Workshops and machine builders bolt brackets, boards and guards to frames of anodised aluminium T-slot profile. Parts are often added after the frame is closed, when nothing can be slid in from a profile's end. They need a hammer-head T-bolt that enters through the slot's mouth at any point, locks behind its lips, and is tightened from outside by one person with one spanner. Nobody can see or reach the head in the slot, so the fitter must be able to tell from the nut's side that it has locked.

Customers already have the profile and the nuts. Many of them earth their machines through the frame, so the bolt must make electrical contact with the aluminium under its anodising. The frames stand indoors, with some condensation.

| Item | Target or limit |
|---|---|
| Volume | 500,000 a year |
| Factory cost | at most 0.20 dollars each |
| Slot mouth | 10 to 10.2 mm wide, lips 6 mm thick |
| Slot cavity | 20 mm wide under the lips, 7 mm deep, narrowing at 45° towards the floor |
| Profile | 6063-T6, anodised about 0.01 mm thick |
| Nut | M8 flange nut, class 8, 8 mm high, tightened clockwise |
| Hole in the attached part | 9 mm |
| Thickness of the attached part | 2 to 15 mm |
| Steady load on one bolt | 3 kN straight out of the slot, with 0.5 kN along it |
| Head when tightened | within 10° of square across the slot |
| Electrical contact | through the anodising, with no scraping |
| Corrosion | no red rust after 48 h of neutral salt spray |

---

## How hard the bolt must pull

The joint must stay closed under 3 kN and must not slide under 0.5 kN. With a friction coefficient of 0.15 between part and profile, it needs 3 + 0.5/0.15 = 6.3 kN of clamping.

A torque wrench scatters by about 25%, and I allow 10% for bedding in. A preload of 10 kN then leaves 10 × 0.75 × 0.9 = 6.75 kN at worst. The high end of the scatter is 12.5 kN, and the bolt is sized for that with the 3 kN on top.

At 10 kN the thread drags the bolt round with about 10 kN × (0.20 + 0.58 mm) = 8 Nm. Something in the slot must resist this, as the fitter has only one spanner.

## Choices weighed

| Question | Chosen | Alternative | Why it loses |
|---|---|---|---|
| Body | One piece | Stud screwed into a T-shaped block | An M8 hole in a block 9.8 mm wide leaves 0.9 mm of wall a side, and there are two pieces to make and join |
| Stop for the turn | Corners on a neck in the mouth | Head's corners against the cavity walls | This head would stop only at about 103°, outside the 10° limit |
| Contact through the anodising | Arc-shaped ribs | Flat wings | About 74 mm² of contact gives 135 MPa, too little to dent the aluminium |
| | | Straight milled ribs | They hold better along the slot, but add a machining step to a 0.20 dollar part |
| Strength | Hardened, class 8.8 | As headed, class 5.8 | The wing's root can reach 540 MPa, above that class's 400 MPa yield |
| Shank from the neck | 30 mm | 25 mm | It would take parts of only 13 mm |

## A head that enters, turns and stays

Head and neck are both 9.8 mm wide, which leaves 0.2 mm in the narrowest mouth. The head is 18.5 mm long. Centred in the widest mouth, each wing reaches 4.15 mm behind its lip.

With a 0.5 mm radius at all four corners, the head would sweep 20.6 mm and jam in the 20 mm cavity. Only the two corners that lead in a clockwise turn need relief. They get a 4 mm radius and sweep 18.7 mm. The trailing two keep a 0.5 mm radius, which saves bearing area.

The head is 6 mm high, so 1 mm of the cavity's depth is left for pushing it below the lips. Its crown falls away in a convex slope, to 3.2 mm at the middle of each end and 1.9 mm at the square corners. The slope is a surface of revolution, so during the turn it comes no closer to the 45° faces than when the head lies across the slot.

## Stopping at a quarter turn

The neck repeats the idea. Two of its corners are arcs of 4.9 mm radius about the bolt's axis, so they turn freely in the mouth. The other two reach out to a 12 mm round and strike the mouth's flanks. They touch at 91.7° in a 10 mm mouth and at 93.5° in one of 10.2 mm.

The two contacts are 6.3 mm apart along the slot, so 8 Nm puts 8,000/6.3 = 1.3 kN on each. The straight part of each corner is 2 mm high. The aluminium will dent there, and I estimate that this adds about one degree.

The neck is 3 mm high between 6 mm lips. It ends 3 mm below the profile's face and cannot hold the attached part off.

## Biting through the anodising

Pointed ribs, 0.35 mm high and 1 mm apart, run under the wings as arcs about the axis. Their crests are 0.1 mm wide. The die also leaves a land beside the neck, 0.1 mm behind the crests.

Level with the crests, the land would blunt the bite. In a 10 mm mouth it covers 9.0 mm² beside the crests' 6.2 mm², so the least preload of 7.5 kN would give only 490 MPa, while this aluminium dents at roughly 600 MPa.

The crests alone press with 7,500/6.2 = 1,210 MPa. They should sink in until they bear on 7,500/600 = 12.5 mm², which takes about 0.05 mm, five times the thickness of the anodising. At 10 kN they reach about 0.08 mm, and from about 11 kN the land bears too.

## Strength at the wing's root

Each wing carries half the preload. With the load spread over the ribs, its centre is 2.6 mm from the neck's face, where the section modulus is about 53 mm³. That gives 5,000 × 2.6/53 = 245 MPa.

The worse case is 12.5 + 3 = 15.5 kN carried by the rib at 9 mm radius, where the lip is stiffest: 7,750 × 3.7/53 = 540 MPa. Class 8.8 yields at 640 MPa. Its thread has a proof load of 36.6 mm² × 580 MPa = 21.2 kN.

## Shank and tip

The shank stands 27 mm out of the profile. Less the 8 mm nut and the 0.8 mm point, it takes parts up to 18 mm thick. The full thread starts 1.1 mm below the profile's face, so the nut also closes on a thin plate.

A groove in the tip, 5 mm long and 1 mm wide, lies in line with the head. When it lies across the slot, the head has locked.

A nut that runs very freely may not drag the head round, so a nylon patch near the tip grips it. Under 20 N of push or pull, with a friction of 0.2, the head resists the turn with at most 20 × 0.2 × 10 = 40 Nmm. The patch is to drag with 0.2 to 1 Nm.

It is 2.5 mm long and ends 4 mm from the tip, 23 mm out of the profile. On a 15 mm part the nut's top comes to 15 + 8 = 23 mm, so the nut has left the nylon before it is tightened, and the torque needs no addition. On a thicker part the nylon takes up to 1 Nm of it. The model below leaves the patch out, but no bolt may be released without it.

## One wire, no machining

At 500,000 a year and this price, the bolt is cold headed. Boron steel 23MnB4 is soft enough to head when annealed, and hardens afterwards.

| Piece | Material | Step | What it asks of the shape |
|---|---|---|---|
| Bolt | 23MnB4 wire, 9.5 mm | Extrude the shank to 7.1 mm and head in three blows | Head upset to a 20.8 mm round, 2.2 wire diameters; no undercuts along the axis; 0.6 mm fillet under the neck |
| | | Trim | One outline through the head's full height |
| | | Roll the thread | 7.1 mm blank; thread stops 1.5 pitches short of the neck |
| | | Quench and temper to class 8.8 | Rolling comes first, while the steel is soft |
| | | Tumble, zinc plate 5 to 8 µm | Room on the thread: 8 µm adds 0.032 mm to a pitch diameter that is 0.088 mm under nominal in mid-tolerance, but only 0.028 mm at 6g's upper limit, so rolling must stay 0.004 mm below that limit |
| | | Fuse on the nylon patch | Bare thread at the very tip, where the nut starts |

Turned dies form crown, slopes and ribs, and the knock-out pin forms the tip's groove. Nothing is bought in, as customers have their own nuts.

## Fitting it

The factory assembles nothing. The fitter:

1. passes the shank through the part and starts the nut, only until it grips the nylon;
2. lines the groove up with the slot and pushes the head in;
3. turns the nut until the bolt swings to its stop;
4. checks that the groove lies across the slot;
5. tightens to about 16 Nm, and once more after bedding in.

## Check against the brief

| Target | Verdict |
|---|---|
| Mouth 10 to 10.2 mm | Met as drawn: 9.8 mm wide, about 0.18 mm free after plating; the dies must keep head and neck under 9.98 mm before plating |
| Cavity 20 × 7 mm | Met at walls and floor: at most about 19.1 mm across, at the stop, and 6 mm high |
| Cavity's 45° faces | To be tested: they must start at least 2.7 mm below the lips, with the bolt 0.2 mm off centre, plus the depth the head is pushed in to turn |
| M8 nut, 9 mm hole | Met: M8 × 1.25, 6g |
| Parts 2 to 15 mm | Met: up to 18 mm |
| 3 kN outwards | Joint stays closed if bedding in takes only the 10% allowed, which leaves 6.75 kN; that loss is to be measured on a 2 mm plate, where the bolt stretches least; the lips' strength is to be tested, as they may carry up to 12.5 + 3 = 15.5 kN |
| 0.5 kN along the slot | To be tested: 0.56 kN at a friction of 0.15 |
| Within 10° of square | To be tested: the stop is at most 3.5° over at first contact, but the nut must drag the head that far, and denting adds to it |
| Lock visible from outside | Met: groove in the tip |
| Electrical contact | To be tested, with the preload lost as the ribs bed in: even at 7.5 kN they press with 1,210 MPa, and the aluminium dents at roughly 600 MPa |
| Salt spray, 48 h | To be tested |
| 0.20 dollars | Not costed; served by one piece, heading, arc-shaped ribs and no machining, while the nylon patch adds to it |

These weak spots stay open:

- The ribs lie mostly along the slot, so I count on friction alone against sliding. If the part slides under 0.5 kN, they must be turned across the slot.
- The corner between neck and wing is sharp, which raises the stress there. A factor of 1.2 on the 540 MPa already reaches yield, so a fillet that clears the lip's edge must be drawn, and its stress worked out, before release.
- The patch swings the head only while the nut is on it. If the nut is run past it before the head is in the slot, or if reuse has worn the nylon, a nut that runs very freely may not drag the head round, and a half-turned head can tear out. The groove is the only warning. The patch's drag, and the preload after the nut has crossed the nylon, are to be tested. The head also needs a way to turn without the nylon, such as a spring, or the customers must agree that the groove is warning enough.
- On a 2 mm plate, 17 mm of thread stands beyond the nut and may need a cap.

design.py (build123d, millimetres) builds the pieces and their assembly, and ends with product, the parts list, where each made piece names the folder of its shop programs. Its other words: order: each copy with the way it comes from, and how far; part_of: the larger machine; yearly: how many are made in a year; spec: the ratings, loads, sizes and flows of such a product.

FILE: design.py
"""Hammer-head T-bolt M8 x 30, class 8.8, for aluminium profile with a 10 mm slot."""
from math import atan2, degrees

from build123d import *


# Head, for slot B10: it passes the 10 mm mouth and turns in the cavity, 20 wide and 7 deep
HEAD_LENGTH = 18.5
HEAD_WIDTH = 9.8
HEAD_HEIGHT = 6
HEAD_DIAMETER = 20.8  # the round from which its outline is trimmed
SWING_RADIUS = 4  # the two corners that lead as the nut is tightened
CORNER_RADIUS = 0.5  # the two square corners

# Crown: a flat, blended into a convex slope that clears the slot's floor and falls to a rim at the ends
CROWN_DIAMETER = 12
CROWN_BLEND = 2
SLOPE_RADIUS = 16
RIM_HEIGHT = 1.7  # at the edge of the untrimmed round

# Neck: stands between the lips of slot B10, 6 thick; its flats stop the turn at 90 degrees
NECK_HEIGHT = 3
NECK_DIAMETER = 12  # over the stop corners; eased, as the die leaves a land of this round under the wings
NECK_EDGE_RADIUS = 1

# Shank: thread M8 x 1.25 - 6g (ISO 261), right-hand
# Not modelled, but needed on every bolt: the nylon patch on the thread, from 1.5 to 4 mm off the tip
THREAD = 8
PITCH = 1.25
SHANK_LENGTH = 30  # from the neck: the length by which the bolt is sold
BLANK_DIAMETER = 7.1  # the middle of the 6g pitch diameter, which leaves room for the zinc
RUN_OUT = 1.5 * PITCH
POINT = 0.8  # chamfer of the tip
ROOT_RADIUS = 0.6  # fillet under the neck

# Groove in the tip, in line with the head: it tells the fitter that the head lies across the slot
MARK_LENGTH = 5
MARK_WIDTH = 1
MARK_DEPTH = 0.6

# Pointed ribs under both wings bite into the slot's lips
RIBS = 4
RIB_PITCH = 1
RIB_HEIGHT = 0.35
RIB_FOOT = 0.8
RIB_FLANK = 45
LAND_SETBACK = 0.1  # from the ribs' crests to the land beside the neck, so that the ribs bite alone

SHOULDER_Z = -NECK_HEIGHT
THREAD_Z = SHOULDER_Z - RUN_OUT
TIP_Z = SHOULDER_Z - SHANK_LENGTH


def hammer_outline(length, radius):
    """A bar of the head's width, round at the corners of one diagonal and square at the other two."""
    with BuildSketch() as outline:
        Rectangle(length, HEAD_WIDTH)
        fillet([v for v in outline.vertices() if v.X * v.Y < 0], CORNER_RADIUS)
        fillet([v for v in outline.vertices() if v.X * v.Y > 0], radius)
    return outline.sketch


HEAD_OUTLINE = hammer_outline(HEAD_LENGTH, SWING_RADIUS)
NECK_OUTLINE = hammer_outline(HEAD_WIDTH, HEAD_WIDTH / 2)
MARK_OUTLINE = SlotOverall(MARK_LENGTH, MARK_WIDTH)


def headed_section():
    """Half section of the headed blank, with the radius along X and the axis along Y."""
    tip, blank = THREAD / 2 - POINT, BLANK_DIAMETER / 2
    neck, head, crown = NECK_DIAMETER / 2, HEAD_DIAMETER / 2, CROWN_DIAMETER / 2
    with BuildSketch() as section:
        with BuildLine():
            outside = Polyline((crown, HEAD_HEIGHT), (0, HEAD_HEIGHT), (0, TIP_Z), (tip, TIP_Z),
                               (blank, TIP_Z + blank - tip), (blank, SHOULDER_Z), (neck, SHOULDER_Z),
                               (neck, RIB_HEIGHT), (head, RIB_HEIGHT), (head, RIM_HEIGHT))
            RadiusArc(outside @ 0, outside @ 1, SLOPE_RADIUS)
        make_face()
        fillet(section.vertices().sort_by_distance((blank, SHOULDER_Z))[0], ROOT_RADIUS)
        fillet(section.vertices().sort_by_distance((neck, SHOULDER_Z))[0], NECK_EDGE_RADIUS)
        fillet(section.vertices().sort_by_distance((crown, HEAD_HEIGHT))[0], CROWN_BLEND)
        with Locations([(neck + (i + 1) * RIB_PITCH, RIB_HEIGHT / 2) for i in range(RIBS)]):
            Trapezoid(RIB_FOOT, RIB_HEIGHT, RIB_FLANK, rotation=180)
    return section.sketch


def make_bolt():
    """The head lies along X, the ribs' crests are at z = 0 and the tip points to -Z."""
    major, blank = THREAD / 2, BLANK_DIAMETER / 2
    with BuildPart() as bolt:
        # Shank, neck, ribs and crown
        with BuildSketch(Plane.XZ):
            add(headed_section())
            Polygon((0, TIP_Z), (major - POINT, TIP_Z), (major, TIP_Z + POINT), (major, THREAD_Z),
                    (blank, THREAD_Z + major - blank), align=None)
        revolve(axis=Axis.Z)

        # Flanks of the neck, up to the land; the cut stays inside the ribs
        with BuildSketch(Plane.XY.offset(LAND_SETBACK)):
            Circle(NECK_DIAMETER / 2 + LAND_SETBACK)
            add(NECK_OUTLINE, mode=Mode.SUBTRACT)
        extrude(amount=SHOULDER_Z - LAND_SETBACK, mode=Mode.SUBTRACT)

        # Outline of the head
        extrude(HEAD_OUTLINE, amount=TIP_Z, both=True, mode=Mode.INTERSECT)

        # Groove in the tip
        with BuildSketch(Plane.XY.offset(TIP_Z)):
            add(MARK_OUTLINE)
        extrude(amount=MARK_DEPTH, mode=Mode.SUBTRACT)
    return bolt.part


REST_ANGLE = degrees(atan2((HEAD_WIDTH - THREAD) / 2, SHANK_LENGTH - POINT))
LYING = Rot(0, REST_ANGLE, 0) * Location((SHOULDER_Z, 0, HEAD_WIDTH / 2), (90, -90, 0))
TO_TIP = list(-Plane(LYING).z_dir)
NUT_AT = list((LYING * Pos(Z=TIP_Z / 2)).position)
PRELOAD = 10000  # N, from 16 Nm on the nut; the slot's lips bear it under the wings

if __name__ == "__main__":
    assembly = Compound(children=[
        LYING * make_bolt(),  # Bolt-1
    ])

product = {
    "name": "Hammer-head T-bolt M8 x 30 for slot 10",
    "yearly": 500000,
    "pieces": {"Bolt": {"folder": "bolt", "material": "bolt steel 23MnB4", "finish": "zinc steel"}},
    "order": [{"put": ["Bolt-1"]}],
    "part_of": "aluminium profile frame",
    "spec": {
        "size": [HEAD_HEIGHT - TIP_Z, HEAD_LENGTH, HEAD_WIDTH],  # along and across its own axis
        "grams": 19,  # with the thread rolled
        "mates": [["Bolt-1", "slot nut B10", list(LYING.position), TO_TIP], ["Bolt-1", "M8"]],
        "loads": [{"on": "Bolt-1", "newtons": PRELOAD, "way": TO_TIP, "at": NUT_AT}],
    },
}
